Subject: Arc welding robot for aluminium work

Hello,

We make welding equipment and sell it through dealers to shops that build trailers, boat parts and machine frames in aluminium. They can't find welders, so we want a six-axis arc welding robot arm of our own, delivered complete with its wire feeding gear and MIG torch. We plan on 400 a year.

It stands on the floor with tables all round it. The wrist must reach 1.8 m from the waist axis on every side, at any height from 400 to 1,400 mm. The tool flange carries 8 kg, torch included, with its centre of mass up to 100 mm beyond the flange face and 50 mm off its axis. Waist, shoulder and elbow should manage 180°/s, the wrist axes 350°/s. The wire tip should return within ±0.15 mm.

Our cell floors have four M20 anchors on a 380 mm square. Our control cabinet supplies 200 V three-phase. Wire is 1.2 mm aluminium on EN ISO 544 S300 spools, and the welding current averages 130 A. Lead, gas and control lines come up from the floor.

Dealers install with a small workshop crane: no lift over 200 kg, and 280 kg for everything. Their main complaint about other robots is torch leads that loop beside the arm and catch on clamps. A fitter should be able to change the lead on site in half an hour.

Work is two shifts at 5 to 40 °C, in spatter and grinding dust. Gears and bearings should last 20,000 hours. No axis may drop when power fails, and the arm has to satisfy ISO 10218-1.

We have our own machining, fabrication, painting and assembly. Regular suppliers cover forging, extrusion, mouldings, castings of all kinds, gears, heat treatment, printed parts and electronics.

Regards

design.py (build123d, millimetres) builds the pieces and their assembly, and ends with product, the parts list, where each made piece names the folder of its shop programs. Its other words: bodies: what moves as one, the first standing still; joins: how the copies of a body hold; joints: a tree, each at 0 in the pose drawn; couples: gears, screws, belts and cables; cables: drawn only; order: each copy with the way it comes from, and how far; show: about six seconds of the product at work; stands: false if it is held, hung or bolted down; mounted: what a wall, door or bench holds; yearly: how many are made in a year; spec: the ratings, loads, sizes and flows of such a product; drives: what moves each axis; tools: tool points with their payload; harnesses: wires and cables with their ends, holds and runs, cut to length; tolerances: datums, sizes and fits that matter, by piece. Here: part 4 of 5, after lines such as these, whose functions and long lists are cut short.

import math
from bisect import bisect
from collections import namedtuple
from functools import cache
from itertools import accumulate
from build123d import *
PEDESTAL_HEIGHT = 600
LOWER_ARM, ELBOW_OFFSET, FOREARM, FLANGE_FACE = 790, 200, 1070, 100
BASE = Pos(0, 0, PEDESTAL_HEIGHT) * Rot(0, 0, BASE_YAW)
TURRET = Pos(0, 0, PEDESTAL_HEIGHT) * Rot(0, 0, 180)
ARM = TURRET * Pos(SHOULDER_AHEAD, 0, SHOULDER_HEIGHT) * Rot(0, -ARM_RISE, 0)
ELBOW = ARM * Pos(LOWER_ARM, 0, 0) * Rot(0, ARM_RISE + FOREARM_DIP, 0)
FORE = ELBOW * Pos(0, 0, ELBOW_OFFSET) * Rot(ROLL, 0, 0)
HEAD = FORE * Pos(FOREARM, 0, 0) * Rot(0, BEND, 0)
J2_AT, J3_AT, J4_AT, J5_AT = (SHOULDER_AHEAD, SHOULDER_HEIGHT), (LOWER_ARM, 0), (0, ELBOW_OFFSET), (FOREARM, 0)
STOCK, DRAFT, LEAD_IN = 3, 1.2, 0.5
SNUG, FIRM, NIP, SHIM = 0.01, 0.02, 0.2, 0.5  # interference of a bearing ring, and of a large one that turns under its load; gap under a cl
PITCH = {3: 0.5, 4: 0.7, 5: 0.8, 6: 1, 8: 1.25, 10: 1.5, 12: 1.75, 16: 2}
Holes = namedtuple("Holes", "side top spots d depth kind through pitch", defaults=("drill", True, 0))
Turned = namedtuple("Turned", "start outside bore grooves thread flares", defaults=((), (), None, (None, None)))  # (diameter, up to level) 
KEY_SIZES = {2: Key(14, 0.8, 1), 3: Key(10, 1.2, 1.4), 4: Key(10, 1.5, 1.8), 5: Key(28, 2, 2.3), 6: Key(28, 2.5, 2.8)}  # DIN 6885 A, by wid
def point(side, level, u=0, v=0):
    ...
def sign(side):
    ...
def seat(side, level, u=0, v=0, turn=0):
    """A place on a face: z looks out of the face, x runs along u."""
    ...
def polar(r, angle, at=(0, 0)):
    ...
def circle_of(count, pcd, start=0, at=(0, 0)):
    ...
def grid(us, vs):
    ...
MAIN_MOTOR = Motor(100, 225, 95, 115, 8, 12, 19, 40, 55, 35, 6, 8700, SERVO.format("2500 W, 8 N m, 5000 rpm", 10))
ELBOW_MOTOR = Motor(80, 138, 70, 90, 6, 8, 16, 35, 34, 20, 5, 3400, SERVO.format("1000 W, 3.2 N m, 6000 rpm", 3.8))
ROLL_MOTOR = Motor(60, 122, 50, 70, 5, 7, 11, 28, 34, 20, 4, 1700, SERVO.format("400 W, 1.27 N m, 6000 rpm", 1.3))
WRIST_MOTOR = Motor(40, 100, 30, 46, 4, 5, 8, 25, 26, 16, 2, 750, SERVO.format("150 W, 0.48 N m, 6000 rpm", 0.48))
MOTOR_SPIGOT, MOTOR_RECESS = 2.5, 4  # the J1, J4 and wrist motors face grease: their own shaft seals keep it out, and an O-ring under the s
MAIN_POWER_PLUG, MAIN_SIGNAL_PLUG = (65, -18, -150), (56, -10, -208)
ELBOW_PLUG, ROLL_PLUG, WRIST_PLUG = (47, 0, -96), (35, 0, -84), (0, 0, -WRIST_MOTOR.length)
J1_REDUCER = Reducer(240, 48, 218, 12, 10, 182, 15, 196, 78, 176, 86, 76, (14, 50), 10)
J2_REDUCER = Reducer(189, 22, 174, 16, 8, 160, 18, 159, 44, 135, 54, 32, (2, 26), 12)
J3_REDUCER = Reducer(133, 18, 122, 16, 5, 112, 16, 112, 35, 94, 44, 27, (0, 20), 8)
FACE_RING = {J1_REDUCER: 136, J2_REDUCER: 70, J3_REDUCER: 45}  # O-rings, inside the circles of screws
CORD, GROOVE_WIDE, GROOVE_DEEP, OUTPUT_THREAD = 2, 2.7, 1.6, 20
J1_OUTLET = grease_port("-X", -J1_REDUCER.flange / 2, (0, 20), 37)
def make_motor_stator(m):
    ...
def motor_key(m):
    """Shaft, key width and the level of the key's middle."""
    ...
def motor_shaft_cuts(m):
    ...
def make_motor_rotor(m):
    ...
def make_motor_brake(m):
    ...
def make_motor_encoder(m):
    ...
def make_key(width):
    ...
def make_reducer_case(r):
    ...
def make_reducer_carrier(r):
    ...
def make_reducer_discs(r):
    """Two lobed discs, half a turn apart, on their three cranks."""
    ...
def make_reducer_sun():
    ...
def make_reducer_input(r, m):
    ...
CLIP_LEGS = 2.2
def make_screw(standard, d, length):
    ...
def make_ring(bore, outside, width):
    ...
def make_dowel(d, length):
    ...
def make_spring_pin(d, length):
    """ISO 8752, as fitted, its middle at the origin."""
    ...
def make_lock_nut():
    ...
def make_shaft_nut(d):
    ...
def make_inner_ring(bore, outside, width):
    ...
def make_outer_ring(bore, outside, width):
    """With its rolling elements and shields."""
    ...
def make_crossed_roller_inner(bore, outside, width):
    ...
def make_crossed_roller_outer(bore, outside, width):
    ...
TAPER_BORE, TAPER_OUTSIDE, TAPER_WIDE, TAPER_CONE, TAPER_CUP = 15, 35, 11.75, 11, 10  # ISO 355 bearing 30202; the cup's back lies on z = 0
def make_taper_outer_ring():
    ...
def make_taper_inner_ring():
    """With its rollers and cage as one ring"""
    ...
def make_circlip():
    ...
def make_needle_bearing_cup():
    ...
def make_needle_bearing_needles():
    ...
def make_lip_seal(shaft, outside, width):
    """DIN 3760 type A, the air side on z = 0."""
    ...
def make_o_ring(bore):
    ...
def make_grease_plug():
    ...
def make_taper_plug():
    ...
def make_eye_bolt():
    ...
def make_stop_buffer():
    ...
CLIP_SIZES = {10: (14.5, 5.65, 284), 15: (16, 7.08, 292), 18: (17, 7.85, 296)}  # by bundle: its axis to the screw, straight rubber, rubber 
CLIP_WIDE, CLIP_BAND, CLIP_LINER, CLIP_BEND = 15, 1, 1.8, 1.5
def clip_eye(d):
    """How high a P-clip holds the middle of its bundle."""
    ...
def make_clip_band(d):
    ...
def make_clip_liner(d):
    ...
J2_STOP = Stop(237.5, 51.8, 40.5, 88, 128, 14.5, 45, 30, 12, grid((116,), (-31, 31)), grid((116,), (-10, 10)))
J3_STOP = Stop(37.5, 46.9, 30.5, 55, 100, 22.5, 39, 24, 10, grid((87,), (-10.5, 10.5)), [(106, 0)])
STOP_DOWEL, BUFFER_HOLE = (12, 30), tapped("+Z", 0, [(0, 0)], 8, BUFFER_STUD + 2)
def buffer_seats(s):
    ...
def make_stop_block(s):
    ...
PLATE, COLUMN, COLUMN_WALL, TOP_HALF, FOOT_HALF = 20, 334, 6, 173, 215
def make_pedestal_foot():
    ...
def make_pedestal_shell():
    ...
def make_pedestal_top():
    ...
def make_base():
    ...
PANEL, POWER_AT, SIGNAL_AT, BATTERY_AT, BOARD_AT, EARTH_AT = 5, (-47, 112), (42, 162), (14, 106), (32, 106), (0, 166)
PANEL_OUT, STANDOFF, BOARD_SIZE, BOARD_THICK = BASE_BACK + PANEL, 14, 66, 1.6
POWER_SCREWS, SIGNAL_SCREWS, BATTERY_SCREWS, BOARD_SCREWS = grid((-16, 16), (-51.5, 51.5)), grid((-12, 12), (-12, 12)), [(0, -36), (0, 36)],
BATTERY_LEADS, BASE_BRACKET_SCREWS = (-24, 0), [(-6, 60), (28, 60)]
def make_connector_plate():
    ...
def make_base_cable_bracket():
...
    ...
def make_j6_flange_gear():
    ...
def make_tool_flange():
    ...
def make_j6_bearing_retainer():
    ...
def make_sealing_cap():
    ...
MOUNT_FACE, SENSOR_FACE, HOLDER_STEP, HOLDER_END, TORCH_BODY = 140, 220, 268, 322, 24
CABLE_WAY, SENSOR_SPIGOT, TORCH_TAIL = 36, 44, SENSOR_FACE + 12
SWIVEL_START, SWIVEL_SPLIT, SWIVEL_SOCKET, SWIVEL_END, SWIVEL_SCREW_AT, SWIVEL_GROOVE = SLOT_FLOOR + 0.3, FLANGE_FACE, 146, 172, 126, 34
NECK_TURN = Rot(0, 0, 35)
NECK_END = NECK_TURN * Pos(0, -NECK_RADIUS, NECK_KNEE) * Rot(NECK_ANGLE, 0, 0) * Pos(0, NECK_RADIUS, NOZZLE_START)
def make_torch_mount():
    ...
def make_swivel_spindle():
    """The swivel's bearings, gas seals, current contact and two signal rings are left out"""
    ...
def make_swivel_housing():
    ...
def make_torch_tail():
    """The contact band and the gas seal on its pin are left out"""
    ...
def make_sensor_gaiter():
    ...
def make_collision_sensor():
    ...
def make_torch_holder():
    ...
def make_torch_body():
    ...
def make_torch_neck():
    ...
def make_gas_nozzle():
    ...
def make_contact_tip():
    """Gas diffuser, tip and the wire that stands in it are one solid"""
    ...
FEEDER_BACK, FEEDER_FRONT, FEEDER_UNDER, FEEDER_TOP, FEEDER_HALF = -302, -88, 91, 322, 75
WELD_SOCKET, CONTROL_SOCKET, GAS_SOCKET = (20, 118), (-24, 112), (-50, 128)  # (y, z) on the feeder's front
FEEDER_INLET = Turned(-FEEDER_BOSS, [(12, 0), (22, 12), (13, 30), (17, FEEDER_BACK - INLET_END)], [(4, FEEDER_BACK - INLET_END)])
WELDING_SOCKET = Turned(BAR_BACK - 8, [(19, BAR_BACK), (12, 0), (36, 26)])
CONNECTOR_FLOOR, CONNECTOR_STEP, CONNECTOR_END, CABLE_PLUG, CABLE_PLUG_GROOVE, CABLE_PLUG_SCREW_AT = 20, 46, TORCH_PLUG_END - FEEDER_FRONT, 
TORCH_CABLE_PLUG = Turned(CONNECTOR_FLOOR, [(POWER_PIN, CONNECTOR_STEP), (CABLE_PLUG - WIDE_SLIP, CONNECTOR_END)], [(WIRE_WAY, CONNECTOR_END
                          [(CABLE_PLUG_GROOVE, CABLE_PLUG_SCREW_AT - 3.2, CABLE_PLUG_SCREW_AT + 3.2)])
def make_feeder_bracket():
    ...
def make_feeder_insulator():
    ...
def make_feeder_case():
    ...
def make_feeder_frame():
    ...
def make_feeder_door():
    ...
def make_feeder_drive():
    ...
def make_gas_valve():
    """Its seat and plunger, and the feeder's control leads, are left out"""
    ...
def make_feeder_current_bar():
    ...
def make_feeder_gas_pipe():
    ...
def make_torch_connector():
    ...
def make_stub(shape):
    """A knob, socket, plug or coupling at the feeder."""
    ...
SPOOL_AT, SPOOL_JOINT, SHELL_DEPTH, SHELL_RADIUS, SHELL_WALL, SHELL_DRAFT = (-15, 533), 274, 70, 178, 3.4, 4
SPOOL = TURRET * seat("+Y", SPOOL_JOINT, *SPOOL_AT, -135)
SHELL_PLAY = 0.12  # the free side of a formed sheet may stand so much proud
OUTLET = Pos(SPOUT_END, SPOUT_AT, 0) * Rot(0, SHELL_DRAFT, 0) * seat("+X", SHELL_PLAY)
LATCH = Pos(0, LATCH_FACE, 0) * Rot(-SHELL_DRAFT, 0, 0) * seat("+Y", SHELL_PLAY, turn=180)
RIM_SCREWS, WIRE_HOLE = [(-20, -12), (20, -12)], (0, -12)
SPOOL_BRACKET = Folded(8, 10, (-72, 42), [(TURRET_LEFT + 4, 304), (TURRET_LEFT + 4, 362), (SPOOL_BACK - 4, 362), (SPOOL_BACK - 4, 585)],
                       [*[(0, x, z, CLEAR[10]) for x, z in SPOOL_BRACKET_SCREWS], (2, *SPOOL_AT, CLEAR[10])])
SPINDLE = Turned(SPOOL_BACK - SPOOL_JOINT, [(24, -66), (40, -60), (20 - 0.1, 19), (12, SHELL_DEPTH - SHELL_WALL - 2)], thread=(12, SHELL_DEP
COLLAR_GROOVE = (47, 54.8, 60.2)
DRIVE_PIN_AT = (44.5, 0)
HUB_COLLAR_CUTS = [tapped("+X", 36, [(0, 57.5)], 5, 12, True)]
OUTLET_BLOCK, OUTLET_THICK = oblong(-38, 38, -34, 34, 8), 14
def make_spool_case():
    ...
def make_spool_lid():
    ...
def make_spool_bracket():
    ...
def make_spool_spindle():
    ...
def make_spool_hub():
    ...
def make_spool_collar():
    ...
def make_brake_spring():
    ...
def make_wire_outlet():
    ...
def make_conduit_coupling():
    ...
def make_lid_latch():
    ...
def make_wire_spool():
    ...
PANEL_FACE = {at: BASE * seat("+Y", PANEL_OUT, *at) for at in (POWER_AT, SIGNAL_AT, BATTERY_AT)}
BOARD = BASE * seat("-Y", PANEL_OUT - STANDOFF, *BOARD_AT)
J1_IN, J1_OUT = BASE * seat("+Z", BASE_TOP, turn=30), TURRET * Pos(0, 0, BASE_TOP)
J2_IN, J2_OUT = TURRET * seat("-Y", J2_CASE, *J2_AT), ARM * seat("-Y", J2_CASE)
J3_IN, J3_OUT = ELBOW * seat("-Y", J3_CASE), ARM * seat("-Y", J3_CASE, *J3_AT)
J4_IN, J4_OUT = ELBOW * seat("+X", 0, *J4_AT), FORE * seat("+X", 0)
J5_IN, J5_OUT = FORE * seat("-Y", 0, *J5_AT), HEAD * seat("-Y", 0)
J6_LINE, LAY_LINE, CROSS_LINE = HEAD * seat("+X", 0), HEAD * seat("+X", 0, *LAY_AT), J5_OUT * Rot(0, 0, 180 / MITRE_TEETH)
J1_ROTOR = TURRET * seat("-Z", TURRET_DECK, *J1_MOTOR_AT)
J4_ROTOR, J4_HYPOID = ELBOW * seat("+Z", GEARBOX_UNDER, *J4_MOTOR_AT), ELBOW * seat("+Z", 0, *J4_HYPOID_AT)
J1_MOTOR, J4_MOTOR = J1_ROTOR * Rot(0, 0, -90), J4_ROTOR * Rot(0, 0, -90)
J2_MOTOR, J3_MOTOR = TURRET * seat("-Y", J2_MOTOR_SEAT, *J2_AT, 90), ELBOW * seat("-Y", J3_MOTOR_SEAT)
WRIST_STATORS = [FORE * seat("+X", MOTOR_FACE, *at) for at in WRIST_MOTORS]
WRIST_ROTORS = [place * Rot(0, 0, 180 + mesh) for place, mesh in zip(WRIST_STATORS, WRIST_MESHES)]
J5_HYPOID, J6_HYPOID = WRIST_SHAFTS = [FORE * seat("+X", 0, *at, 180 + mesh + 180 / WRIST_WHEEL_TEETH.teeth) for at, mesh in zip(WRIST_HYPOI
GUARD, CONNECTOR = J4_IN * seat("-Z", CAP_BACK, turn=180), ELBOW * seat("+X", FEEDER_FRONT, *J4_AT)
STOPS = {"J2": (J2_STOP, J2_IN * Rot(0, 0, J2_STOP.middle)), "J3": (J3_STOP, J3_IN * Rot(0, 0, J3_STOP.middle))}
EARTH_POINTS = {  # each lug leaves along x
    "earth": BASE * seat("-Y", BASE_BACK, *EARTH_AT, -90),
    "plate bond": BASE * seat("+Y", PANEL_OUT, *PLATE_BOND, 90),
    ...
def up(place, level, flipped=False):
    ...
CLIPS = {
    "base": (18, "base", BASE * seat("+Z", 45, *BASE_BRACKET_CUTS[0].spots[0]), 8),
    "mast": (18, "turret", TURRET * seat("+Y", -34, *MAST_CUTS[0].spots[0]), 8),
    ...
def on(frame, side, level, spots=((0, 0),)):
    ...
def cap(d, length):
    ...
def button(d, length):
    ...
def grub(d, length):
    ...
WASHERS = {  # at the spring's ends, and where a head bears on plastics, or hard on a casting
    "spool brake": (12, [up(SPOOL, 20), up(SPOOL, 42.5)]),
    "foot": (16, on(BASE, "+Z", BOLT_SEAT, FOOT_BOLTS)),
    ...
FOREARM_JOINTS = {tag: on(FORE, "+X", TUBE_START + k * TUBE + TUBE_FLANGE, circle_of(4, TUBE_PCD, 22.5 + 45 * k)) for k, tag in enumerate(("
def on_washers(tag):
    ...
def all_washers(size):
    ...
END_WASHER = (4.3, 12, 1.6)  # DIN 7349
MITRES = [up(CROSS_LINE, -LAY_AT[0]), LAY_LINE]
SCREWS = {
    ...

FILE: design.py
    "spool bracket": (cap(10, 20), "turret", on(TURRET, "+Y", TURRET_LEFT + SPOOL_BRACKET.t, SPOOL_BRACKET_SCREWS)),
    "spindle": (("ISO4017", 10, 20), "turret", on(SPOOL, "-Z", SPINDLE.start - SPOOL_BRACKET.t)),
    "spool case": (button(6, 12), "turret", on_washers("spool case")),
    "outlet": (button(4, 12), "turret", on(SPOOL * OUTLET, "-Z", -SHELL_WALL - SHELL_PLAY, RIM_SCREWS)),
    "latch": (button(4, 12), "turret", on(SPOOL * LATCH, "-Z", -SHELL_WALL - SHELL_PLAY, RIM_SCREWS)),
    "lid": (button(6, 12), "turret", on_washers("lid")),
    "collar": (grub(5, 12), "spool", on(SPOOL, "+X", COLLAR_GROOVE[0] / 2 + 12, HUB_COLLAR_CUTS[0].spots)),
    **{f"clip {tag}": (cap(6, length), body, on(place, "+Z", CLIP_LEGS)) for tag, (_, body, place, length) in CLIPS.items()},
}
SCREW_KINDS = {"ISO4762": "Cap screw", "ISO7380": "Button screw", "ISO4026": "Set screw", "ISO4017": "Hexagon bolt"}


def all_screws(size):
    return [place * make_screw(*size) for kind, _, places in SCREWS.values() if kind == size for place in places]


def clip_places(size):
    return [place * Pos(-CLIP_SIZES[d][0], 0) for d, _, place, _ in CLIPS.values() if d == size]


O_RINGS = {"J1 carrier": FACE_RING[J1_REDUCER], "J2 carrier": FACE_RING[J2_REDUCER], "J3 carrier": FACE_RING[J3_REDUCER], "J2 case": 156.5, "J3 case": 108.5,
           "J1 motor": 91, "J4 motor": 46, "J4 housing": CARTRIDGE_FLANGE, "J4 cap": 122.5, "Cable pipe": 56.5, "Wrist motor": 26, "J6 retainer": J6_BEARING[1]}
SHIMS = {"J4 front": (108, 114.8, SHIM), "J4 rear": (79, 84.8, SHIM), "J4 pinion": (15.1, 20, SHIM), "J5": (40.1, J5_RING_HUB, SHIM), "Wrist gear": (10.1, 15, SHIM), "J6 ring": (4.3, 9.8, SHIM)}
GREASE_PLUGS = [TURRET * seat("+Z", TURRET_DECK, *WAIST_PLUG_AT), ARM * seat("-Y", J2_WEB), ARM * seat("-Y", J3_WEB, *J3_AT), ELBOW * seat("+Y", DRUM_PLUG_SEAT, *DRUM_PLUG_AT)]
# Taper plugs by the gear room that they close: body, frame, port
PORTS = {
    "J1": ("base", J1_IN, J1_OUTLET), "J2": ("turret", TURRET, J2_OUTLET), "J3": ("elbow", ELBOW, J3_OUTLET),
    "wrist in": ("forearm", FORE, WRIST_INLET), "wrist out": ("forearm", FORE, WRIST_OUTLET), "head in": ("wrist", HEAD, HEAD_PORTS[0]), "head out": ("wrist", HEAD, HEAD_PORTS[1]),
}
TAPER_PLUGS = {tag: up(frame * seat(port.side, port.top, *port.spots[0]), -0.5) for tag, (_, frame, port) in PORTS.items()}
EYES = [TURRET * seat("+Z", EYE_SEAT, *EYE_AT, 60), *[TURRET * seat("+Z", TURRET_DECK, *at, a) for at, a in zip(DECK_EYES, (-45, 30))]]
TAPER_BEARINGS = [up(J4_HYPOID, CARTRIDGE_START + TAPER_WIDE, True), up(J4_HYPOID, CARTRIDGE_END - TAPER_WIDE)]
J5_PAIR, J6_PAIR = ([up(shaft, pair_back(m) + k * m.pair[2]) for k in (0, 1)] for shaft, m in zip(WRIST_SHAFTS, MOUNTS))
LAY_BEARINGS = [up(LAY_LINE, LAY_SEAT), up(LAY_LINE, LAY_SEAT + LAY_BEARING[2]), up(CROSS_LINE, CROSS_SEAT)]
# Keys by the hub that they drive: body, shaft's place, then shaft, width and level
KEYS = {
    "J1": ("J1 rotor", J1_ROTOR, *motor_key(MAIN_MOTOR)),
    "J2": ("J2 rotor", J2_MOTOR, *motor_key(MAIN_MOTOR)),
    "J3": ("J3 rotor", J3_MOTOR, *motor_key(ELBOW_MOTOR)),
    "J4": ("J4 rotor", J4_ROTOR, *motor_key(ROLL_MOTOR)),
    "J5": ("J5 rotor", WRIST_ROTORS[0], *motor_key(WRIST_MOTOR)),
    "J6": ("J6 rotor", WRIST_ROTORS[1], *motor_key(WRIST_MOTOR)),
    "J4 wheel": ("J4 hypoid pinion", J4_HYPOID, *J4_WHEEL_KEY),
    "J5 wheel": ("J5 hypoid pinion", J5_HYPOID, *WRIST_WHEEL_KEY),
    "J6 wheel": ("J6 hypoid pinion", J6_HYPOID, *WRIST_WHEEL_KEY),
    "J6 ring": ("J6 cross shaft", CROSS_LINE, *J6_RING_KEY),
    "cross mitre": ("J6 cross shaft", CROSS_LINE, *CROSS_KEY),
    "lay mitre": ("J6 pinion shaft", LAY_LINE, *LAY_KEY),
}


def all_keys(size):
    return [place * Pos(shaft / 2 + KEY_SIZES[width].rise, 0, level) * make_key(width) for _, place, shaft, width, level in KEYS.values() if width == size]


if __name__ == "__main__":
    assembly = Compound(children=[
        BASE * Pos(0, 0, -PEDESTAL_HEIGHT) * make_pedestal_foot(),  # Pedestal foot-1
        *[BASE * Pos(0, 0, -PEDESTAL_HEIGHT / 2) * Rot(0, 0, a) * Rot(0, 90, 0) * make_pedestal_shell() for a in (90, -90)],  # Pedestal shell
        BASE * Pos(0, 0, -PLATE) * make_pedestal_top(),  # Pedestal top-1
        BASE * make_base(),  # Base-1
        BASE * make_connector_plate(),  # Connector plate-1
        BASE * make_base_cable_bracket(),  # Base cable bracket-1
        PANEL_FACE[POWER_AT] * make_power_socket(),  # Power socket-1
        PANEL_FACE[SIGNAL_AT] * make_signal_socket(),  # Signal socket-1
        PANEL_FACE[BATTERY_AT] * make_battery_box(),  # Encoder battery box-1
        *[place * make_ring(5.3, 10, 1) for place in EARTH_POINTS.values()],  # Earth lock washer
        *[place * make_ring(3, 4.2, STANDOFF) for place in on(BOARD, "+Z", -STANDOFF, BOARD_SCREWS)],  # Standoff
        BOARD * make_encoder_board(),  # Encoder board-1
        J1_IN * make_reducer_case(J1_REDUCER),  # J1 reducer case-1
        J1_OUT * make_reducer_carrier(J1_REDUCER),  # J1 reducer carrier-1
        J1_OUT * make_reducer_discs(J1_REDUCER),  # J1 reducer discs-1
        J1_OUT * make_reducer_sun(),  # J1 reducer input-1
        up(J1_OUT, J1_REDUCER.face - GROOVE_DEEP / 2) * make_o_ring(FACE_RING[J1_REDUCER]),  # J1 carrier O-ring-1
        TURRET * Rot(0, 0, 180 / J1_WHEEL_TEETH.teeth) * make_j1_centre_gear(),  # J1 centre gear-1
        up(TURRET, 318) * make_inner_ring(*PIPE_BEARING),  # Bearing 6812 inner ring-1
        up(TURRET, 318) * make_outer_ring(*PIPE_BEARING),  # Bearing 6812 outer ring-1
        TURRET * make_cable_pipe(),  # Cable pipe-1
        up(TURRET, PIPE_RING) * make_o_ring(O_RINGS["Cable pipe"]),  # Cable pipe O-ring-1
        TURRET * make_turret(),  # Turret-1
        *[place * make_motor_stator(MAIN_MOTOR) for place in (J1_MOTOR, J2_MOTOR)],  # Main motor stator
        *[place * make_motor_rotor(MAIN_MOTOR) for place in (J1_ROTOR, J2_MOTOR)],  # Main motor rotor
        *[place * make_motor_brake(MAIN_MOTOR) for place in (J1_MOTOR, J2_MOTOR)],  # Main motor brake
        *[place * make_motor_encoder(MAIN_MOTOR) for place in (J1_MOTOR, J2_MOTOR)],  # Main motor encoder
        J1_ROTOR * make_j1_pinion(),  # J1 pinion-1
        up(J1_MOTOR, (MOTOR_SPIGOT + MOTOR_RECESS) / 2) * make_o_ring(O_RINGS["J1 motor"]),  # J1 motor O-ring-1
        TURRET * make_cable_mast(),  # Cable mast-1
        TURRET * make_loop_bracket(),  # Loop bracket-1
        *[place * make_eye_bolt() for place in EYES],  # Eye bolt
        *[place * make_shoulder_cover_pillar() for place in on(TURRET, "+Y", J2_MOTOR_SEAT, SHOULDER_PILLARS)],  # Shoulder cover pillar
        TURRET * make_shoulder_cover(),  # Shoulder cover-1
        up(J2_MOTOR, 10) * make_lip_seal(30, 47, 7),  # J2 input seal-1
        J2_IN * make_reducer_case(J2_REDUCER),  # J2 reducer case-1
        J2_OUT * make_reducer_carrier(J2_REDUCER),  # J2 reducer carrier-1
        J2_OUT * make_reducer_discs(J2_REDUCER),  # J2 reducer discs-1
        J2_MOTOR * make_reducer_input(J2_REDUCER, MAIN_MOTOR),  # J2 reducer input-1
        up(J2_IN, -J2_REDUCER.sunk / 2) * make_o_ring(O_RINGS["J2 case"]),  # J2 case O-ring-1
        up(J2_OUT, J2_REDUCER.face - GROOVE_DEEP / 2) * make_o_ring(FACE_RING[J2_REDUCER]),  # J2 carrier O-ring-1
        STOPS["J2"][1] * make_stop_block(J2_STOP),  # J2 stop block-1
        STOPS["J3"][1] * make_stop_block(J3_STOP),  # J3 stop block-1
        *[place * flank * make_stop_buffer() for s, place in STOPS.values() for flank in buffer_seats(s)],  # Stop buffer
        *[hole * make_dowel(*STOP_DOWEL) for s, place in STOPS.values() for hole in on(place, "+Z", -STOP_DOWEL[1] / 2, s.dowels)],  # Dowel 12x30
        *[place * make_ring(10.2, 13.5, 1) for place in GREASE_PLUGS],  # Sealing ring
        *[up(place, 1) * make_grease_plug() for place in GREASE_PLUGS],  # Grease plug
        *[place * make_taper_plug() for place in TAPER_PLUGS.values()],  # Taper plug
        ARM * make_lower_arm(),  # Lower arm-1
        *[place * make_core_plug() for place in on(ARM, "+Y", PLUG_FACE, CORE_HOLES)],  # Core plug
        *[place * make_cable_rail() for place in on(ARM, "-Y", PAD_FACE, grid(RAILS, (0,)))],  # Cable rail
        J3_IN * make_reducer_case(J3_REDUCER),  # J3 reducer case-1
        J3_OUT * make_reducer_carrier(J3_REDUCER),  # J3 reducer carrier-1
        J3_OUT * make_reducer_discs(J3_REDUCER),  # J3 reducer discs-1
        J3_MOTOR * make_reducer_input(J3_REDUCER, ELBOW_MOTOR),  # J3 reducer input-1
        up(J3_IN, -J3_REDUCER.sunk / 2) * make_o_ring(O_RINGS["J3 case"]),  # J3 case O-ring-1
        up(J3_OUT, J3_REDUCER.face - GROOVE_DEEP / 2) * make_o_ring(FACE_RING[J3_REDUCER]),  # J3 carrier O-ring-1
        up(J3_MOTOR, 8) * make_lip_seal(25, 40, 7),  # J3 input seal-1
        ELBOW * make_elbow_housing(),  # Elbow housing-1
        J3_MOTOR * make_motor_stator(ELBOW_MOTOR),  # J3 motor stator-1
        J3_MOTOR * make_motor_rotor(ELBOW_MOTOR),  # J3 motor rotor-1
        J3_MOTOR * make_motor_brake(ELBOW_MOTOR),  # J3 motor brake-1
        J3_MOTOR * make_motor_encoder(ELBOW_MOTOR),  # J3 motor encoder-1
        *[place * make_elbow_cover_pillar() for place in on(ELBOW, "+Y", J3_MOTOR_SEAT, ELBOW_PILLARS)],  # Elbow cover pillar
        ELBOW * seat("+Z", GROMMET_LEVEL, *GROMMET_AT) * Rot(-DRAFT, 0, 0) * make_elbow_grommet(),  # Elbow grommet-1
        ELBOW * make_elbow_cover(),  # Elbow cover-1
        ELBOW * make_j4_gear_housing(),  # J4 gear housing-1
        J4_MOTOR * make_motor_stator(ROLL_MOTOR),  # J4 motor stator-1
        J4_ROTOR * make_motor_rotor(ROLL_MOTOR),  # J4 motor rotor-1
        J4_MOTOR * make_motor_brake(ROLL_MOTOR),  # J4 motor brake-1
        J4_MOTOR * make_motor_encoder(ROLL_MOTOR),  # J4 motor encoder-1
        J4_ROTOR * make_j4_motor_pinion(),  # J4 motor pinion-1
        J4_HYPOID * make_j4_spur_wheel(),  # J4 spur wheel-1
        J4_HYPOID * make_j4_bearing_cartridge(),  # J4 bearing cartridge-1
        up(J4_HYPOID, NECK_UNDER - GROOVE_DEEP / 2) * make_o_ring(O_RINGS["J4 housing"]),  # J4 housing O-ring-1
        up(J4_MOTOR, (MOTOR_SPIGOT + MOTOR_RECESS) / 2) * make_o_ring(O_RINGS["J4 motor"]),  # J4 motor O-ring-1
        *[place * make_taper_inner_ring() for place in TAPER_BEARINGS],  # Bearing 30202 inner ring
        *[place * make_taper_outer_ring() for place in TAPER_BEARINGS],  # Bearing 30202 outer ring
        J4_HYPOID * make_hypoid_pinion(J4_SHANK, J4_WHEEL_KEY),  # J4 hypoid pinion-1
        up(J4_HYPOID, CARTRIDGE_END) * make_ring(*SHIMS["J4 pinion"]),  # J4 pinion shim-1
        up(J4_HYPOID, CARTRIDGE_START, True) * make_shaft_nut(TAPER_BORE),  # Shaft nut M15-1
        J4_OUT * make_j4_ring_gear(),  # J4 ring gear-1
        J4_OUT * make_j4_shaft(),  # J4 shaft-1
        up(J4_OUT, 168) * make_inner_ring(*J4_FRONT_BEARING),  # Bearing 6818 inner ring-1
        up(J4_IN, 168) * make_outer_ring(*J4_FRONT_BEARING),  # Bearing 6818 outer ring-1
        up(J4_OUT, J4_REAR_SEAT) * make_inner_ring(*J4_REAR_BEARING),  # Bearing 6912 inner ring-1
        up(J4_IN, J4_REAR_SEAT) * make_outer_ring(*J4_REAR_BEARING),  # Bearing 6912 outer ring-1
        up(J4_IN, 181) * make_ring(*SHIMS["J4 front"]),  # J4 front shim-1
        up(J4_IN, J4_REAR_SEAT - SHIM) * make_ring(*SHIMS["J4 rear"]),  # J4 rear shim-1
        up(J4_IN, 195, True) * make_lip_seal(90, 110, 12),  # J4 front seal-1
        up(J4_IN, CAP_BACK) * make_lip_seal(60, 80, 8),  # J4 rear seal-1
        J4_IN * make_j4_bearing_cap(),  # J4 bearing cap-1
        up(J4_IN, CAP_RING) * make_o_ring(O_RINGS["J4 cap"]),  # J4 cap O-ring-1
        GUARD * make_cable_guard(),  # Cable guard-1
        *[FORE * Pos(TUBE_START + k * TUBE, 0, 0) * Rot(22.5 + 45 * k, 0, 0) * make_forearm_tube() for k in (0, 1)],  # Forearm tube
        *[FORE * seat("+X", TUBE_START + k * TUBE, *polar(TUBE_PCD / 2, 45 + 45 * k)) * make_spring_pin(*TUBE_PIN) for k in range(3)],  # Spring pin 6x16
        FORE * make_wrist_arm(),  # Wrist arm-1
        J4_OUT * make_cable_bush(),  # Cable bush-1
        J4_IN * make_guide_pipe(),  # Guide pipe-1
        J4_OUT * make_guide_pipe_bush(),  # Guide pipe bush-1
        FORE * make_wrist_side_cover(),  # Wrist side cover-1
        FORE * make_wrist_gear_cover(),  # Wrist gear cover-1
        FORE * make_wrist_pinion_carrier(),  # Wrist pinion carrier-1
        FORE * make_pinion_bearing_retainer(),  # Pinion bearing retainer-1
        FORE * make_wrist_motor_plate(),  # Wrist motor plate-1
        FORE * make_motor_plate_seal(),  # Motor plate seal-1
        *[place * make_dowel(4, 12) for place in on(FORE, "-Y", CARRIER_SEAT + 6, CARRIER_DOWELS) + on(FORE, "+X", CARRIER_BACK - 4.5, MOTOR_PLATE_DOWELS)],  # Dowel 4x12
        *[up(place, (MOTOR_SPIGOT + MOTOR_RECESS) / 2) * make_o_ring(O_RINGS["Wrist motor"]) for place in WRIST_STATORS],  # Wrist motor O-ring
        *[place * make_motor_stator(WRIST_MOTOR) for place in WRIST_STATORS],  # Wrist motor stator
        *[place * make_motor_rotor(WRIST_MOTOR) for place in WRIST_ROTORS],  # Wrist motor rotor
        *[place * make_motor_brake(WRIST_MOTOR) for place in WRIST_STATORS],  # Wrist motor brake
        *[place * make_motor_encoder(WRIST_MOTOR) for place in WRIST_STATORS],  # Wrist motor encoder
        *[place * make_wrist_motor_pinion() for place in WRIST_ROTORS],  # Wrist motor pinion
        *[place * make_wrist_spur_wheel() for place in WRIST_SHAFTS],  # Wrist spur wheel
        up(J5_HYPOID, TAIL_BEARING) * make_inner_ring(*J5_MOUNT.tail),  # Bearing 608 inner ring-1
        up(J5_HYPOID, TAIL_BEARING) * make_outer_ring(*J5_MOUNT.tail),  # Bearing 608 outer ring-1
        up(J6_HYPOID, TAIL_BEARING) * make_inner_ring(*J6_MOUNT.tail),  # Bearing 688 inner ring-1
        up(J6_HYPOID, TAIL_BEARING) * make_outer_ring(*J6_MOUNT.tail),  # Bearing 688 outer ring-1
        *[place * make_inner_ring(*J5_MOUNT.pair) for place in J5_PAIR],  # Bearing 7200 inner ring
        *[place * make_outer_ring(*J5_MOUNT.pair) for place in J5_PAIR],  # Bearing 7200 outer ring
        *[place * make_inner_ring(*J6_MOUNT.pair) for place in J6_PAIR],  # Bearing 7900 inner ring
        *[place * make_outer_ring(*J6_MOUNT.pair) for place in J6_PAIR],  # Bearing 7900 outer ring
        J5_HYPOID * make_hypoid_pinion(wrist_shank(J5_MOUNT), WRIST_WHEEL_KEY),  # J5 hypoid pinion-1
        J6_HYPOID * make_hypoid_pinion(wrist_shank(J6_MOUNT), WRIST_WHEEL_KEY),  # J6 hypoid pinion-1
        *[up(pair[0], 0, True) * make_shaft_nut(10) for pair in (J5_PAIR, J6_PAIR)],  # Shaft nut M10
        *[place * make_ring(*SHIMS["Wrist gear"]) for place in [up(shaft, PAIR_FACE) for shaft in WRIST_SHAFTS] + [up(mitre, MITRE_BACK) for mitre in MITRES]],  # Wrist gear shim
        up(J5_OUT, J5_LEDGE) * make_ring(*SHIMS["J5"]),  # J5 shim-1
        J5_OUT * make_j5_ring_gear(),  # J5 ring gear-1
        *[place * make_spring_pin(4, 10) for place in on(J5_OUT, "+Z", 91, J5_RING_PINS)],  # Spring pin 4x10
        CROSS_LINE * make_j6_ring_gear(),  # J6 ring gear-1
        up(CROSS_LINE, J6_RING_WEB - SHIM) * make_ring(*SHIMS["J6 ring"]),  # J6 ring shim-1
        up(J5_IN, J5_RETAINER.start) * make_lip_seal(J5_SEAL_LAND, J5_THROAT, 7),  # J5 seal-1
        up(J5_OUT, J5_SEAT) * make_crossed_roller_inner(*J5_BEARING),  # J5 bearing inner ring-1
        up(J5_IN, J5_SEAT) * make_crossed_roller_outer(*J5_BEARING),  # J5 bearing outer ring-1
        J5_IN * make_j5_bearing_retainer(),  # J5 bearing retainer-1
        J5_OUT * make_j5_shaft(),  # J5 shaft-1
        up(J5_OUT, NEEDLE_SEAT) * make_needle_bearing_cup(),  # Needle bearing cup-1
        up(J5_OUT, NEEDLE_SEAT) * make_needle_bearing_needles(),  # Needle bearing needles-1
        CROSS_LINE * make_j6_cross_shaft(),  # J6 cross shaft-1
        *[place * make_mitre_gear() for place in MITRES],  # Mitre gear
        *[up(place, MITRE_FRONT, True) * make_ring(*END_WASHER) for place in MITRES],  # End washer
        *[up(place, LAY_SEAT, True) * make_circlip() for place in MITRES],  # Circlip
        HEAD * make_wrist_head(),  # Wrist head-1
        J6_LINE * make_wrist_cable_sleeve(),  # Wrist cable sleeve-1
        LAY_LINE * make_j6_pinion_shaft(),  # J6 pinion shaft-1
        *[place * make_inner_ring(*LAY_BEARING) for place in LAY_BEARINGS],  # Bearing 6000 inner ring
        *[place * make_outer_ring(*LAY_BEARING) for place in LAY_BEARINGS],  # Bearing 6000 outer ring
        up(LAY_LINE, CAP_SEAT) * make_sealing_cap(),  # Sealing cap-1
        up(J6_LINE, 39) * make_lip_seal(50, 62, 7),  # J6 rear seal-1
        J6_LINE * Rot(0, 0, 180 / J6_WHEEL_TEETH.teeth) * make_j6_flange_gear(),  # J6 flange gear-1
        up(J6_LINE, 59) * make_crossed_roller_inner(*J6_BEARING),  # J6 bearing inner ring-1
        up(J6_LINE, 59) * make_crossed_roller_outer(*J6_BEARING),  # J6 bearing outer ring-1
        J6_LINE * make_j6_bearing_retainer(),  # J6 bearing retainer-1
        up(J6_LINE, RETAINER_SEAL + GROOVE_DEEP / 2) * make_o_ring(O_RINGS["J6 retainer"]),  # J6 retainer O-ring-1
        up(J6_LINE, 86, True) * make_lip_seal(70, 90, 10),  # J6 front seal-1
        J6_LINE * make_tool_flange(),  # Tool flange-1
        J6_LINE * Pos(*FLANGE_PIN[0], FLANGE_FACE - 6) * make_dowel(6, 12),  # Dowel 6x12-1
        J6_LINE * make_torch_mount(),  # Torch mount-1
        J6_LINE * make_swivel_spindle(),  # Swivel spindle-1
        J6_LINE * make_swivel_housing(),  # Swivel housing-1
        J6_LINE * make_collision_sensor(),  # Collision sensor-1
        J6_LINE * make_sensor_gaiter(),  # Sensor gaiter-1

        J6_LINE * make_torch_holder(),  # Torch holder-1
        J6_LINE * make_torch_tail(),  # Torch tail-1
        J6_LINE * make_torch_body(),  # Torch body-1
        J6_LINE * NECK_TURN * make_torch_neck(),  # Torch neck-1
        J6_LINE * NECK_END * make_gas_nozzle(),  # Gas nozzle-1
        J6_LINE * NECK_END * make_contact_tip(),  # Contact tip-1
        ELBOW * make_feeder_bracket(),  # Feeder bracket-1
        ELBOW * make_feeder_insulator(),  # Feeder insulator-1
        ELBOW * make_feeder_case(),  # Feeder case-1
        ELBOW * make_feeder_frame(),  # Feeder frame-1
        ELBOW * make_feeder_door(),  # Feeder door-1
        ELBOW * seat("+Y", FEEDER_HALF, -130, 226) * make_stub(Turned(0, [(14, 3), (24, 12)])),  # Feeder knob-1
        ELBOW * make_feeder_drive(),  # Feeder drive-1
        ELBOW * make_gas_valve(),  # Gas valve-1
        ELBOW * seat("-X", FEEDER_BACK, *J4_AT) * make_stub(FEEDER_INLET),  # Feeder inlet-1
        ELBOW * seat("+X", -112, *WELD_SOCKET) * make_stub(WELDING_SOCKET),  # Welding socket-1
        CONNECTOR * make_torch_connector(),  # Torch connector-1
        CONNECTOR * make_stub(TORCH_CABLE_PLUG),  # Torch cable plug-1
        ELBOW * make_feeder_current_bar(),  # Feeder current bar-1
        ELBOW * make_feeder_gas_pipe(),  # Feeder gas pipe-1
        TURRET * make_spool_bracket(),  # Spool bracket-1
        SPOOL * make_spool_case(),  # Spool case-1
        SPOOL * make_spool_lid(),  # Spool lid-1
        SPOOL * OUTLET * make_wire_outlet(),  # Wire outlet-1
        SPOOL * OUTLET * Pos(*WIRE_HOLE, OUTLET_THICK) * make_conduit_coupling(),  # Conduit coupling-1
        SPOOL * LATCH * make_lid_latch(),  # Lid catch-1
        SPOOL * make_spool_spindle(),  # Spool spindle-1
        up(SPOOL, -60) * make_ring(20.2, 40, 2),  # Friction washer-1
        SPOOL * make_spool_hub(),  # Spool hub-1
        SPOOL * Pos(*DRIVE_PIN_AT, -48) * make_spring_pin(8, 20),  # Spring pin 8x20-1
        up(SPOOL, 22.5) * make_brake_spring(),  # Brake spring-1
        up(SPOOL, 45) * make_lock_nut(),  # Lock nut M12-1
        SPOOL * make_wire_spool(),  # Wire spool-1
        SPOOL * make_spool_collar(),  # Spool collar-1
        *all_washers(6),  # Washer M6
        *all_washers(8),  # Washer M8
        *all_washers(12),  # Washer M12
        *all_washers(16),  # Washer M16
        *[place * make_ring(*SMALL_WASHER) for places in FOREARM_JOINTS.values() for place in places],  # Small washer M8
        *all_keys(2),  # Key 2x2
        *all_keys(3),  # Key 3x3
        *all_keys(4),  # Key 4x4
        *all_keys(5),  # Key 5x5
        *all_keys(6),  # Key 6x6
        *[place * make_clip_band(10) for place in clip_places(10)],  # P-clip 10 band
        *[place * make_clip_liner(10) for place in clip_places(10)],  # P-clip 10 liner
        *[place * make_clip_band(15) for place in clip_places(15)],  # P-clip 15 band
        *[place * make_clip_liner(15) for place in clip_places(15)],  # P-clip 15 liner
        *[place * make_clip_band(18) for place in clip_places(18)],  # P-clip 18 band
        *[place * make_clip_liner(18) for place in clip_places(18)],  # P-clip 18 liner
        *all_screws(("ISO4017", 10, 20)),  # Hexagon bolt M10x20 with thread lock
        *all_screws(("ISO4017", 16, 35)),  # Hexagon bolt M16x35
        *all_screws(grub(3, 4)),  # Set screw M3x4 with thread lock
        *all_screws(grub(4, 5)),  # Set screw M4x5 with thread lock
        *all_screws(grub(5, 6)),  # Set screw M5x6 with thread lock
        *all_screws(grub(5, 12)),  # Set screw M5x12
        *all_screws(grub(6, 8)),  # Set screw M6x8
        *all_screws(grub(6, 16)),  # Set screw M6x16 with thread lock
        *all_screws(cap(3, 6)),  # Cap screw M3x6
        *all_screws(cap(3, 10)),  # Cap screw M3x10 with thread lock
        *all_screws(cap(4, 8)),  # Cap screw M4x8
        *all_screws(cap(4, 10)),  # Cap screw M4x10
        *all_screws(cap(4, 12)),  # Cap screw M4x12 with thread lock
        *all_screws(cap(4, 16)),  # Cap screw M4x16 with thread lock
        *all_screws(cap(4, 20)),  # Cap screw M4x20
        *all_screws(cap(4, 25)),  # Cap screw M4x25
        *all_screws(cap(5, 12)),  # Cap screw M5x12
        *all_screws(cap(5, 16)),  # Cap screw M5x16
        *all_screws(cap(5, 20)),  # Cap screw M5x20 with thread lock
        *all_screws(cap(5, 30)),  # Cap screw M5x30
        *all_screws(cap(5, 35)),  # Cap screw M5x35
        *all_screws(cap(5, 40)),  # Cap screw M5x40 with thread lock
        *all_screws(cap(6, 8)),  # Cap screw M6x8 with thread lock
        *all_screws(cap(6, 12)),  # Cap screw M6x12 with thread lock
        *all_screws(cap(6, 16)),  # Cap screw M6x16 with thread lock
        *all_screws(cap(6, 20)),  # Cap screw M6x20 with thread lock
        *all_screws(cap(6, 25)),  # Cap screw M6x25
        *all_screws(cap(6, 40)),  # Cap screw M6x40
        *all_screws(cap(6, 45)),  # Cap screw M6x45
        *all_screws(cap(8, 20)),  # Cap screw M8x20 with thread lock
        *all_screws(cap(8, 25)),  # Cap screw M8x25
        *all_screws(cap(8, 30)),  # Cap screw M8x30
        *all_screws(cap(8, 35)),  # Cap screw M8x35
        *all_screws(cap(8, 40)),  # Cap screw M8x40 with thread lock
        *all_screws(cap(10, 20)),  # Cap screw M10x20 with thread lock
        *all_screws(cap(10, 50)),  # Cap screw M10x50
        *all_screws(cap(10, 65)),  # Cap screw M10x65
        *all_screws(cap(12, 40)),  # Cap screw M12x40
        *all_screws(cap(12, 55)),  # Cap screw M12x55
        *all_screws(button(4, 10)),  # Button screw M4x10
        *all_screws(button(4, 12)),  # Button screw M4x12
        *all_screws(button(4, 30)),  # Button screw M4x30
        *all_screws(button(5, 8)),  # Button screw M5x8
        *all_screws(button(5, 10)),  # Button screw M5x10
        *all_screws(button(6, 8)),  # Button screw M6x8 with thread lock
        *all_screws(button(6, 12)),  # Button screw M6x12
    ])


# ---------------------------------------------------------------- names, points and ways for the product


def where(frame, *p):
    return [round(v, 3) for v in (frame * Pos(*p or (0, 0, 0))).position]


def toward(frame, *way):
    way = point(way[0], sign(way[0])) if isinstance(way[0], str) else Vector(way).normalized()
    return [round(v, 7) for v in (frame * Pos(way)).position - frame.position]


# Sizes that somewhere turn with a shaft, are too short to keep their preload or can't be reached again; on the J4 vent screw the lock seals
LOCKED = [("ISO4017", 10, 20), cap(3, 10), cap(4, 12), cap(4, 16), cap(5, 20), cap(5, 40), cap(6, 8), cap(6, 12), cap(6, 16), cap(6, 20), cap(8, 20), cap(8, 40), cap(10, 20),
          button(6, 8), grub(3, 4), grub(4, 5), grub(5, 6), grub(6, 16)]


def screw_piece(size):
    return f"{SCREW_KINDS[size[0]]} M{size[1]}x{size[2]}" + " with thread lock" * (size in LOCKED)


def numbered(rows):
    """The names of copies by tag, counted through for each piece."""
    count, names = {}, {}
    for tag, piece, many in rows:
        names[tag] = [f"{piece}-{count.get(piece, 0) + k + 1}" for k in range(many)]
        count[piece] = count.get(piece, 0) + many
    return names


SCREW = numbered((tag, screw_piece(size), len(places)) for tag, (size, _, places) in SCREWS.items())
KEY = numbered((hub, f"Key {width}x{width}", 1) for hub, (_, _, _, width, _) in KEYS.items())
PLUG = numbered((tag, "Taper plug", 1) for tag in PORTS)
LOCK_WASHER = numbered((tag, "Earth lock washer", 1) for tag in EARTH_POINTS)
UNDER = numbered((tag, f"Washer M{d}", len(places)) for tag, (d, places) in WASHERS.items()) | numbered((tag, "Small washer M8", len(places)) for tag, places in FOREARM_JOINTS.items())
BAND, LINER = (numbered((tag, f"P-clip {clip[0]} {part}", 1) for tag, clip in CLIPS.items()) for part in ("band", "liner"))


def copies(*names):
    """A name without a number is the first copy."""
    return [copy for n in names for copy in (n if isinstance(n, list) else [n if n[0] == "@" or n.rpartition("-")[2].isdigit() else n + "-1"])]


def several(piece, *numbers):
    return [f"{piece}-{k}" for k in numbers]


def motor(name, k=1, parts=("stator", "brake", "encoder")):
    return [f"{name} motor {part}-{k}" for part in parts]


def whole_motor(name, k=1):
    return motor(name, k, ("stator", "brake", "encoder", "rotor"))


def reducer(joint, parts=("case", "carrier", "discs", "input")):
    return [f"{joint} reducer {part}-1" for part in parts]


def rings(bearing, k=1):
    return [f"{bearing} inner ring-{k}", f"{bearing} outer ring-{k}"]


# ---------------------------------------------------------------- wiring
# The controller stands in its own cabinet, with the six-axis servo amplifier and the stop circuit; its two cables end at the base's sockets.
#   200 V three-phase, amplifier channels 1 to 6 -> power socket -> windings: 12 A for J1 and J2, 6 A for J3, 2.8 A for J4, 1.5 A for J5 and J6
#   24 V, 5 A, brake outputs -> power socket -> the six spring brakes. The stop button opens the amplifier's contactor and the brake outputs
#   5 V, 0.9 A, and six serial pairs, encoder inputs -> signal socket -> encoder board -> the six encoders
#   6 V, under 1 mA, battery box -> encoder board -> the encoders' turn counters
#   Welding power source -> welding lead -> feeder -> torch cable -> swivel -> torch, 130 A mean; the work's clamp closes that circuit
#   42 V, 4 A and 24 V, 0.5 A, power source -> control cable -> feeder motor and encoder, gas valve, and the collision sensor through the torch cable and its swivel

ENCODER_PINS = ("+5V", "GND", "VBAT", "SCREEN", "D{}P", "D{}N")  # each screen's drain joins the motor's frame and, by the board's screws, the earthed plate
SIGNAL_PINS = ["+5V", *[f"D{k}P" for k in range(1, 7)], "GND", *[f"D{k}N" for k in range(1, 7)]]
BOARD_SOCKETS = {"J2": (1, 2), "J3": (3, 4, 5, 6)}
WINDINGS = {1: (14, 12), 2: (14, 12), 3: (18, 6), 4: (22, 2.8), 5: (22, 1.5), 6: (22, 1.5)}  # AWG, amps


def board_pins(ref, axis):
    """An encoder takes three columns of its two-row socket."""
    axes = BOARD_SOCKETS[ref]
    return [3 * axes.index(axis) + column + 3 * len(axes) * row for column in (1, 2, 3) for row in (0, 1)]


def terminal(piece, by, frame, at, out, row=None, **more):
    return {"on": copies(piece)[0], "by": by, "at": where(frame, *at), "out": toward(frame, out), **({"row": toward(frame, row)} if row else {}), **more}


def holds(*tags):
    """A clip is closed round the bundle once that is laid."""
    return {tag: {"by": LINER[tag][0], "at": where(place, -CLIP_SIZES[d][0], 0, clip_eye(d)), "along": toward(place, "+Y"), "after": SCREW[f"clip {tag}"][0]}
            for tag in tags for d, _, place, _ in [CLIPS[tag]]}


def run(start, length, frame, points, finish, cover=None):
    return {"via": [start, length, *[where(frame, *p) for p in points], finish], **({"cover": cover} if cover else {})}


def lug(tag):
    return terminal(SCREW[tag], "ring M5", EARTH_POINTS[tag], (0, 0, 1), "+X", "+Z")


def bond(name, start, length, by, finish):
    return {"name": name, "after": SCREW[finish][0], "ends": {tag: lug(tag) for tag in (start, finish)}, "runs": [run(start, length, BASE, [by], finish)],
            "wires": [["PE", f"{start}.1", f"{finish}.1", "4 mm2 flex green-yellow"]]}


def motor_wires(axis):
    gauge, amps = WINDINGS[axis]
    cores = [(f"U{axis}", gauge, "red", amps), (f"V{axis}", gauge, "white", amps), (f"W{axis}", gauge, "black", amps), ("PE", gauge, "green-yellow", 0),
             (f"BK{axis}P", 24, "yellow", 0.8), (f"BK{axis}N", 24, "blue", 0.8)]
    return [[net, f"power.{6 * axis - 6 + pin}", f"motor {axis}.{pin}", f"AWG{awg} PTFE 600 V {colour}", load] for pin, (net, awg, colour, load) in enumerate(cores, 1)]


def encoder_cable(ref, axis):
    own_plug = axis < 3
    cores = zip(ENCODER_PINS, board_pins(ref, axis), ("red", "black", "orange", "grey", "blue", "violet"))
    return {"kind": "6x0.14 screened robot cable, twisted pairs, one core the drain", "d": 4.2, "from": f"board {ref}", "to": f"encoder {axis}" if own_plug else f"motor {axis}",
            "cores": [[net.format(axis), str(pin), str(k), colour, 0.15 * (net != "SCREEN")] for k, (net, pin, colour) in enumerate(cores, 1 if own_plug else 7)]}


POWER_REAR, SIGNAL_REAR = up(PANEL_FACE[POWER_AT], -16), up(PANEL_FACE[SIGNAL_AT], -10)
BESIDE_PIPE = GUIDE_PIPE / 2 + 4.7
ARM_HARNESS = {
    "name": "Arm", "after": SCREW["feeder bracket"][0],
    "ends": {
        "power": terminal("Power socket", "ferrule", POWER_REAR, (), "-Z", "+Y", amps=16,
                     pins={str(k): where(POWER_REAR, u, v) for k, (v, u) in enumerate(grid(range(-36, 29, 8), range(-9, 10, 6)), 1)}),
        **{f"board {ref}": {"board": "Encoder board-1", "ref": ref} for ref in BOARD_SOCKETS},
        **{f"motor {k}": terminal(f"Main motor brake-{k}", "M23 6", place, MAIN_POWER_PLUG, "+Y") for k, place in ((1, J1_MOTOR), (2, J2_MOTOR))},
        **{f"encoder {k}": terminal(f"Main motor encoder-{k}", "M12 8", place, MAIN_SIGNAL_PLUG, "+Y") for k, place in ((1, J1_MOTOR), (2, J2_MOTOR))},
        "motor 3": terminal("J3 motor brake", "Mini-Fit 2x6", J3_MOTOR, ELBOW_PLUG, "+Z", "+Y"),
        "motor 4": terminal("J4 motor brake", "Micro-Fit 2x6", J4_MOTOR, ROLL_PLUG, "+Z", "+Y"),
        **{f"motor {k + 4}": terminal(f"Wrist motor encoder-{k}", "Micro-Fit 2x6", WRIST_STATORS[k - 1], WRIST_PLUG, "-Z", "+X", keyed="marker sleeves") for k in (1, 2)},
    },
    "holds": holds("base", "mast", "loop", "root", "tip", "elbow", "shelf", "wrist")
    | {"pipe": {"tie": "Guide pipe-1", "at": where(J4_IN, -BESIDE_PIPE, 0, 42), "along": toward(J4_IN, "+Z"), "after": "Guide pipe-1"}},
    "runs": [
        run("power", 175, BASE, [(-40, 160, 100), (-8, 110, 62)], "base"),
        run("board J2", 135, BASE, [(10, 120, 62)], "base"),
        run("board J3", 140, BASE, [(10, 120, 68)], "base"),
        run("base", 520, BASE, [(0, 0, 58), (0, -60, 95), (0, -30, 150), (0, 0, 205), (0, 0, 280)], "mast"),
        run("mast", 185, TURRET, [(10, -10, 480), (15, 40, 502), (-10, 65, 502)], "motor 1", "braid"),
        run("mast", 220, TURRET, [(0, -15, 500), (0, 30, 552), (-30, 56, 560)], "encoder 1"),
        run("mast", 225, TURRET, [(8, -8, 470), (44, 40, 480), (75, 95, 505)], "motor 2", "braid"),
        run("mast", 305, TURRET, [(8, -12, 478), (44, 25, 498), (72, 100, 480), (88, 155, 502)], "encoder 2"),
        run("mast", 345, TURRET, [(0, -40, 478), (-8, -85, 470), (-18, -125, 390), (-8, -170, 322)], "loop", "grey sleeve"),
        run("loop", 460, TURRET, [(0, -290, 330), (50, -335, 400), (140, -290, 450), (225, -235, 464)], "root", "grey sleeve"),
        run("root", 590, ARM, [(180, -220, 0), (250, -181, 0), (565, -179, 0), (636, -219, 0)], "tip", "grey sleeve"),
        run("tip", 500, ELBOW, [(0, -240, -45), (95, -205, -70), (152, -106, -62), (*GROMMET_AT, 0)], "elbow", "grey sleeve"),
        run("elbow", 225, ELBOW, [(145, -66, 82), (117, -48, 66), (82, -36, 20), (52, -10, 2)], "motor 3", "ties"),
        run("elbow", 185, ELBOW, [(152, -60, 84), (135, -30, 80), (100, -8, 40)], "motor 4", "ties"),
        run("elbow", 215, ELBOW, [(140, -58, 90), (96, -40, 93), (40, -40, 92)], "shelf", "braid"),
        run("shelf", 215, ELBOW, [(-54, -37, 122), (-34, -33, 172), (5, -26, 196)], "pipe", "grey sleeve"),
        run("pipe", 725, ELBOW, [(200, -19, 198), (305, -27, 194), (410, -19, 195), (515, -27, 190), (628, -17.5, 192), (682, -48, 178)], "wrist", "grey sleeve"),
        run("wrist", 69, FORE, [], "motor 5"),
        run("wrist", 71, FORE, [], "motor 6"),
    ],
    "wires": [wire for axis in WINDINGS for wire in motor_wires(axis)],
    "cables": [encoder_cable(ref, axis) for ref, axes in BOARD_SOCKETS.items() for axis in axes],
}
PANEL_HARNESSES = [
    {"name": "Signals", "after": SCREW["earth"][0],
     "ends": {"socket": terminal("Signal socket", "solder", SIGNAL_REAR, (), "-Z", "+X", pins={str(k): where(SIGNAL_REAR, *p) for k, p in enumerate(circle_of(11, 14) + circle_of(3, 6), 1)}),
              "board": {"board": "Encoder board-1", "ref": "J1"}},
     "runs": [run("socket", 100, BASE, [(40, 170, 158), (34, 165, 132)], "board", "twisted")],
     "wires": [[net, f"socket.{k}", f"board.{k}", "AWG24 PTFE " + {"V": "red", "D": "black", "P": "blue", "N": "violet"}[net[-1]], 0.02 if net[0] == "D" else 0.9] for k, net in enumerate(SIGNAL_PINS, 1)]},
    {"name": "Battery", "after": SCREW["earth"][0],
     "ends": {"box": terminal("Encoder battery box", "lead", PANEL_FACE[BATTERY_AT], (*BATTERY_LEADS, -6), "-Z", "+Y", pitch=2), "board": {"board": "Encoder board-1", "ref": "J4"}},
     "runs": [run("box", 70, BASE, [(-10, 182, 104), (4, 180, 98)], "board", "twisted")],
     "wires": [["BATT", "box.1", "board.1", "AWG24 red", 0.001], ["GND", "box.2", "board.2", "AWG24 black", 0.001]]},
    {"name": "Earth", "after": SCREW["earth"][0],
     "ends": {"socket": terminal("Power socket", "ferrule", POWER_REAR, (14, -39, 0), "-Z"), "screw": lug("earth")},
     "runs": [run("socket", 90, BASE, [(-28, 175, 146), (-10, 195, 136)], "screw")],
     "wires": [["PE", "socket.1", "screw.1", "2.5 mm2 green-yellow"]]},
    bond("Base bond", "plate bond", 68, (40, 221, 17), "base bond 1"),
    bond("Pedestal bond", "base bond 2", 66, (113, 203, 7), "pedestal bond"),
]


def to_power_source(x, y):
    return {"by": "open", "body": "turret", "at": where(TURRET, x, y, 60 - PEDESTAL_HEIGHT), "out": [0, 0, 1]}


WELDING_HARNESSES = [
    {"name": "Welding lead", "after": SCREW["feeder"][0],
     "ends": {"source": to_power_source(222, -282), "feeder": terminal("Welding socket", "screw", ELBOW, (-86, *WELD_SOCKET), "+X")},
     "holds": holds("lead 1", "lead 2", "lead 3", "lead 4", "lead 5") | {"hose end": {"at": where(TURRET, 166, -282, 258), "along": toward(TURRET, -1, 0, 2)}},
     "runs": [
         run("source", 807, TURRET, [(222, -282, -60), (202, -282, 160)], "hose end", "conduit 23"),
         run("hose end", 104, TURRET, [], "lead 1"),
         run("lead 1", 520, TURRET, [(30, -345, 335), (10, -365, 420), (90, -310, 490), (200, -240, 518)], "lead 2"),
         run("lead 2", 356, ARM, [(330, -231, 56)], "lead 3"),
         run("lead 3", 213, ARM, [(620, -231, 36)], "lead 4"),
         run("lead 4", 630, ELBOW, [(-40, -255, -30), (30, -265, -95), (115, -225, -135), (195, -160, -95), (208, -115, -15)], "lead 5"),
         run("lead 5", 365, ELBOW, [(145, -112, 150), (85, -112, 168), (30, -50, 140), (-20, 10, 120)], "feeder"),
     ],
     "wires": [["WELD", "source.1", "feeder.1", "95 mm2 flex black", 130]]},
    {"name": "Feeder lines", "after": SCREW["feeder"][0],
     "ends": {"source": to_power_source(228, -258), "control": terminal("Feeder case", "M17 12", ELBOW, (-104, *CONTROL_SOCKET), "+X"),
              "gas": terminal("Feeder case", "fitting", ELBOW, (-112, *GAS_SOCKET), "+X")},
     "holds": holds("lines 1", "lines 2", "lines 3", "lines 4", "lines 5"),
     "runs": [
         run("source", 920, TURRET, [(228, -258, -60), (204, -258, 160), (162, -258, 268)], "lines 1", "ties"),
         run("lines 1", 755, TURRET, [(35, -290, 335), (25, -320, 400), (110, -290, 430), (215, -238, 412)], "lines 2", "ties"),
         run("lines 2", 365, ARM, [(243, -230, -80), (360, -230, -100)], "lines 3"),
         run("lines 3", 208, ARM, [(600, -233, -22)], "lines 4"),
         run("lines 4", 545, ELBOW, [(5, -225, -150), (95, -185, -160), (165, -130, -95), (165, -110, 0)], "lines 5", "black sleeve"),
         run("lines 5", 260, ELBOW, [(112, -110, 122), (70, -92, 135), (20, -40, 114)], "control"),
         run("lines 5", 312, ELBOW, [(114, -112, 130), (50, -100, 150), (-50, -58, 130)], "gas"),
     ],
     "cables": [{"kind": "10x0.75 robot cable, red", "d": 9, "from": "source", "to": "control", "amps": 4}, {"kind": "PU hose 8x5, black", "d": 8, "from": "source", "to": "gas"}]},
    # The torch cable is a bought wear part, coaxial, with its plug and swivel on it; only J4 twists it, by 175 degrees a metre
    {"name": "Torch cable", "after": "Swivel spindle-1",
     "ends": {"feeder": terminal("Torch connector", "mould", CONNECTOR, (0, 0, CONNECTOR_END), "+Z", drawn="Torch cable plug-1"),
              "swivel": terminal("Swivel spindle", "lead", J6_LINE, (0, 0, SWIVEL_START), "-Z")},
     "runs": [run("feeder", 1156, FORE, [(640, 0, 0), (807, 10, 15), (945, 45, 35), (1045, 25, 0)], "swivel")],
     "cables": [{"kind": "1x70 + 2x0.5 torsion-rated MIG robot cable, laid round gas passage and liner, black", "d": 17.5, "from": "feeder", "to": "swivel",
                 "cores": [["WELD", "1", "1", "black 70 mm2", 130], ["SENSE", "2", "2", "brown 0.5 mm2", 0.02], ["SENSED", "3", "3", "blue 0.5 mm2", 0.02]]}]},
    {"name": "Sensor", "after": SCREW["swivel"][0],
     "ends": {"sensor": terminal("Collision sensor", "lead", J6_LINE, (0, CABLE_WAY / 2 - 1, SENSOR_FACE - 4), "-Z", "+X", pitch=2),
              "swivel": terminal("Swivel housing", "JST PH 2", J6_LINE, (0, 4 - CABLE_WAY / 2, SWIVEL_END), "+Z", "+X")},
     "runs": [run("sensor", 95, J6_LINE, [(10, 10, 202), (14, 0, 197), (10, -10, 192)], "swivel", "twisted")],
     "wires": [["SENSE", "sensor.1", "swivel.1", "AWG24 brown", 0.02], ["SENSED", "sensor.2", "swivel.2", "AWG24 blue", 0.02]]},
]
HARNESSES = [ARM_HARNESS, *PANEL_HARNESSES, *WELDING_HARNESSES]

# ---------------------------------------------------------------- pieces

YELLOW, GREY, BLUE, BLACK = "#dcd030 paint", "#666b6e paint", "#5c7ca3 paint", "black paint"
CASTING, ALLOY, SHEET, GEAR_STEEL, BAR_STEEL = "aluminium A356", "aluminium 6061-T6", "mild steel S235", "alloy steel 42CrMo4", "free-cutting steel 11SMnPb30"
MADE = [
    (SHEET, BLUE, ["Pedestal foot", "Pedestal shell", "Pedestal top"]),
    ("cast iron", GREY, ["Base"]),
    ("cast iron", YELLOW, ["Turret"]),
    (CASTING, YELLOW, ["Lower arm", "Elbow housing", "Forearm tube", "Wrist arm", "Wrist head"]),
    (ALLOY, YELLOW, ["J4 gear housing"]),
    (ALLOY, "aluminium", ["Wrist pinion carrier", "Wrist motor plate"]),
    (ALLOY, "black anodised", ["J4 bearing cap", "Torch mount"]),
    ("aluminium 5052-H32", YELLOW, ["Wrist side cover"]),
    (SHEET, GREY, ["Connector plate"]),
    (SHEET, "zinc steel", ["Base cable bracket", "Cable mast"]),
    (SHEET, BLACK, ["Loop bracket", "Cable rail", "Feeder bracket", "Spool bracket"]),
    (GEAR_STEEL, "bright steel", ["J1 centre gear", "J1 pinion", "J4 motor pinion", "J4 spur wheel", "Wrist motor pinion", "Wrist spur wheel", "J6 pinion shaft", "J6 flange gear",
                                  "J4 shaft", "J5 shaft"]),
    ("bearing steel 100Cr6", "ground steel", ["J6 cross shaft"]),
    (GEAR_STEEL, "blackened steel", ["Tool flange"]),
    ("steel C45", "bright steel", ["Cable pipe", "J4 bearing cartridge"]),
    (ALLOY, "black anodised", ["J5 bearing retainer", "J6 bearing retainer"]),
    ("steel C45", "blackened steel", ["J2 stop block", "J3 stop block"]),
    (SHEET, "blackened steel", ["Pinion bearing retainer"]),
    ("rubber NBR", "black rubber", ["Motor plate seal"]),
    (BAR_STEEL, "zinc steel", ["Shoulder cover pillar", "Elbow cover pillar", "Spool spindle"]),
    ("ABS", "#dcd030 plastic", ["Shoulder cover", "Elbow cover"]),
    ("PA6-GF30", "#dcd030 plastic", ["Wrist gear cover"]),  # it stands in grease
    ("ABS", "#58595c plastic", ["Cable guard"]),
    ("ABS", "#38393c plastic", ["Spool case", "Spool lid"]),
    ("acetal (POM)", "black plastic", ["Spool hub", "Spool collar", "Wire outlet"]),
    ("phenolic laminate", "black plastic", ["Torch holder"]),
    ("phenolic laminate", "#8f5f4a plastic", ["Feeder insulator"]),
    ("spring steel", "spring steel", ["Brake spring"]),
    ("acetal (POM)", "black plastic", ["Cable bush", "Guide pipe bush"]),
    ("ABS", "black plastic", ["Guide pipe"]),
    (ALLOY, "black anodised", ["Wrist cable sleeve"]),
]


def threads(*cuts):
    """The tapped holes among a piece's cuts."""
    return [{"male": False, "d": c.d, "pitch": c.pitch, "from": list(point(c.side, c.top, *spot)), "to": list(point(c.side, c.top - sign(c.side) * c.depth, *spot))}
            for c in cuts if isinstance(c, Holes) and c.kind == "tap" for spot in c.spots]


def male(d, tip, root, pitch=0):
    return [{"male": True, "d": d, "pitch": pitch or PITCH[d], "from": [0, 0, root], "to": [0, 0, tip]}]


def bought(name, material, finish, grams, **more):
    return {"bought": name, "material": material, "finish": finish, "grams": round(grams, 1), **more}


PIECES = {name: {"folder": name.lower().replace(" ", "_"), "material": material, "finish": finish} for material, finish, names in MADE for name in names}
PIECES |= {screw_piece(size): {"bought": f"{size[0]} M{size[1]}x{size[2]}", "finish": "blackened steel"} for size, _, _ in SCREWS.values()}
for d, band, liner in ((10, 9.3, 1.5), (15, 11.2, 2.1), (18, 12.4, 2.5)):
    name = f"P-clip {d} mm, band {CLIP_WIDE} wide, rubber-lined steel, M6"
    PIECES[f"P-clip {d} band"] = bought(name, "zinc steel", "zinc steel", band)
    PIECES[f"P-clip {d} liner"] = bought(name, "rubber", "black rubber", liner, flexible=True)
for name, post, cuts, housing, housing_cuts in (("Shoulder", SHOULDER_PILLAR, SHOULDER_PILLAR_CUTS, "Turret", TURRET_CUTS), ("Elbow", ELBOW_PILLAR, ELBOW_PILLAR_CUTS, "Elbow housing", ELBOW_CUTS)):
    PIECES[f"{name} cover pillar"]["threads"] = male(*post.thread) + threads(*cuts)
    PIECES[housing]["threads"] = threads(*housing_cuts)
for name, m in (("Main", MAIN_MOTOR), ("J3", ELBOW_MOTOR), ("J4", ROLL_MOTOR), ("Wrist", WRIST_MOTOR)):
    PIECES[f"{name} motor stator"] = bought(m.name, "steel", BLACK, 0.54 * m.grams)
    PIECES[f"{name} motor rotor"] = bought(m.name, "steel", "bright steel", 0.26 * m.grams, threads=threads(*motor_shaft_cuts(m)))
    PIECES[f"{name} motor brake"] = bought(m.name, "steel", BLACK, 0.17 * m.grams)
    PIECES[f"{name} motor encoder"] = bought(m.name, "PBT", "#c0281e plastic", 0.03 * m.grams)
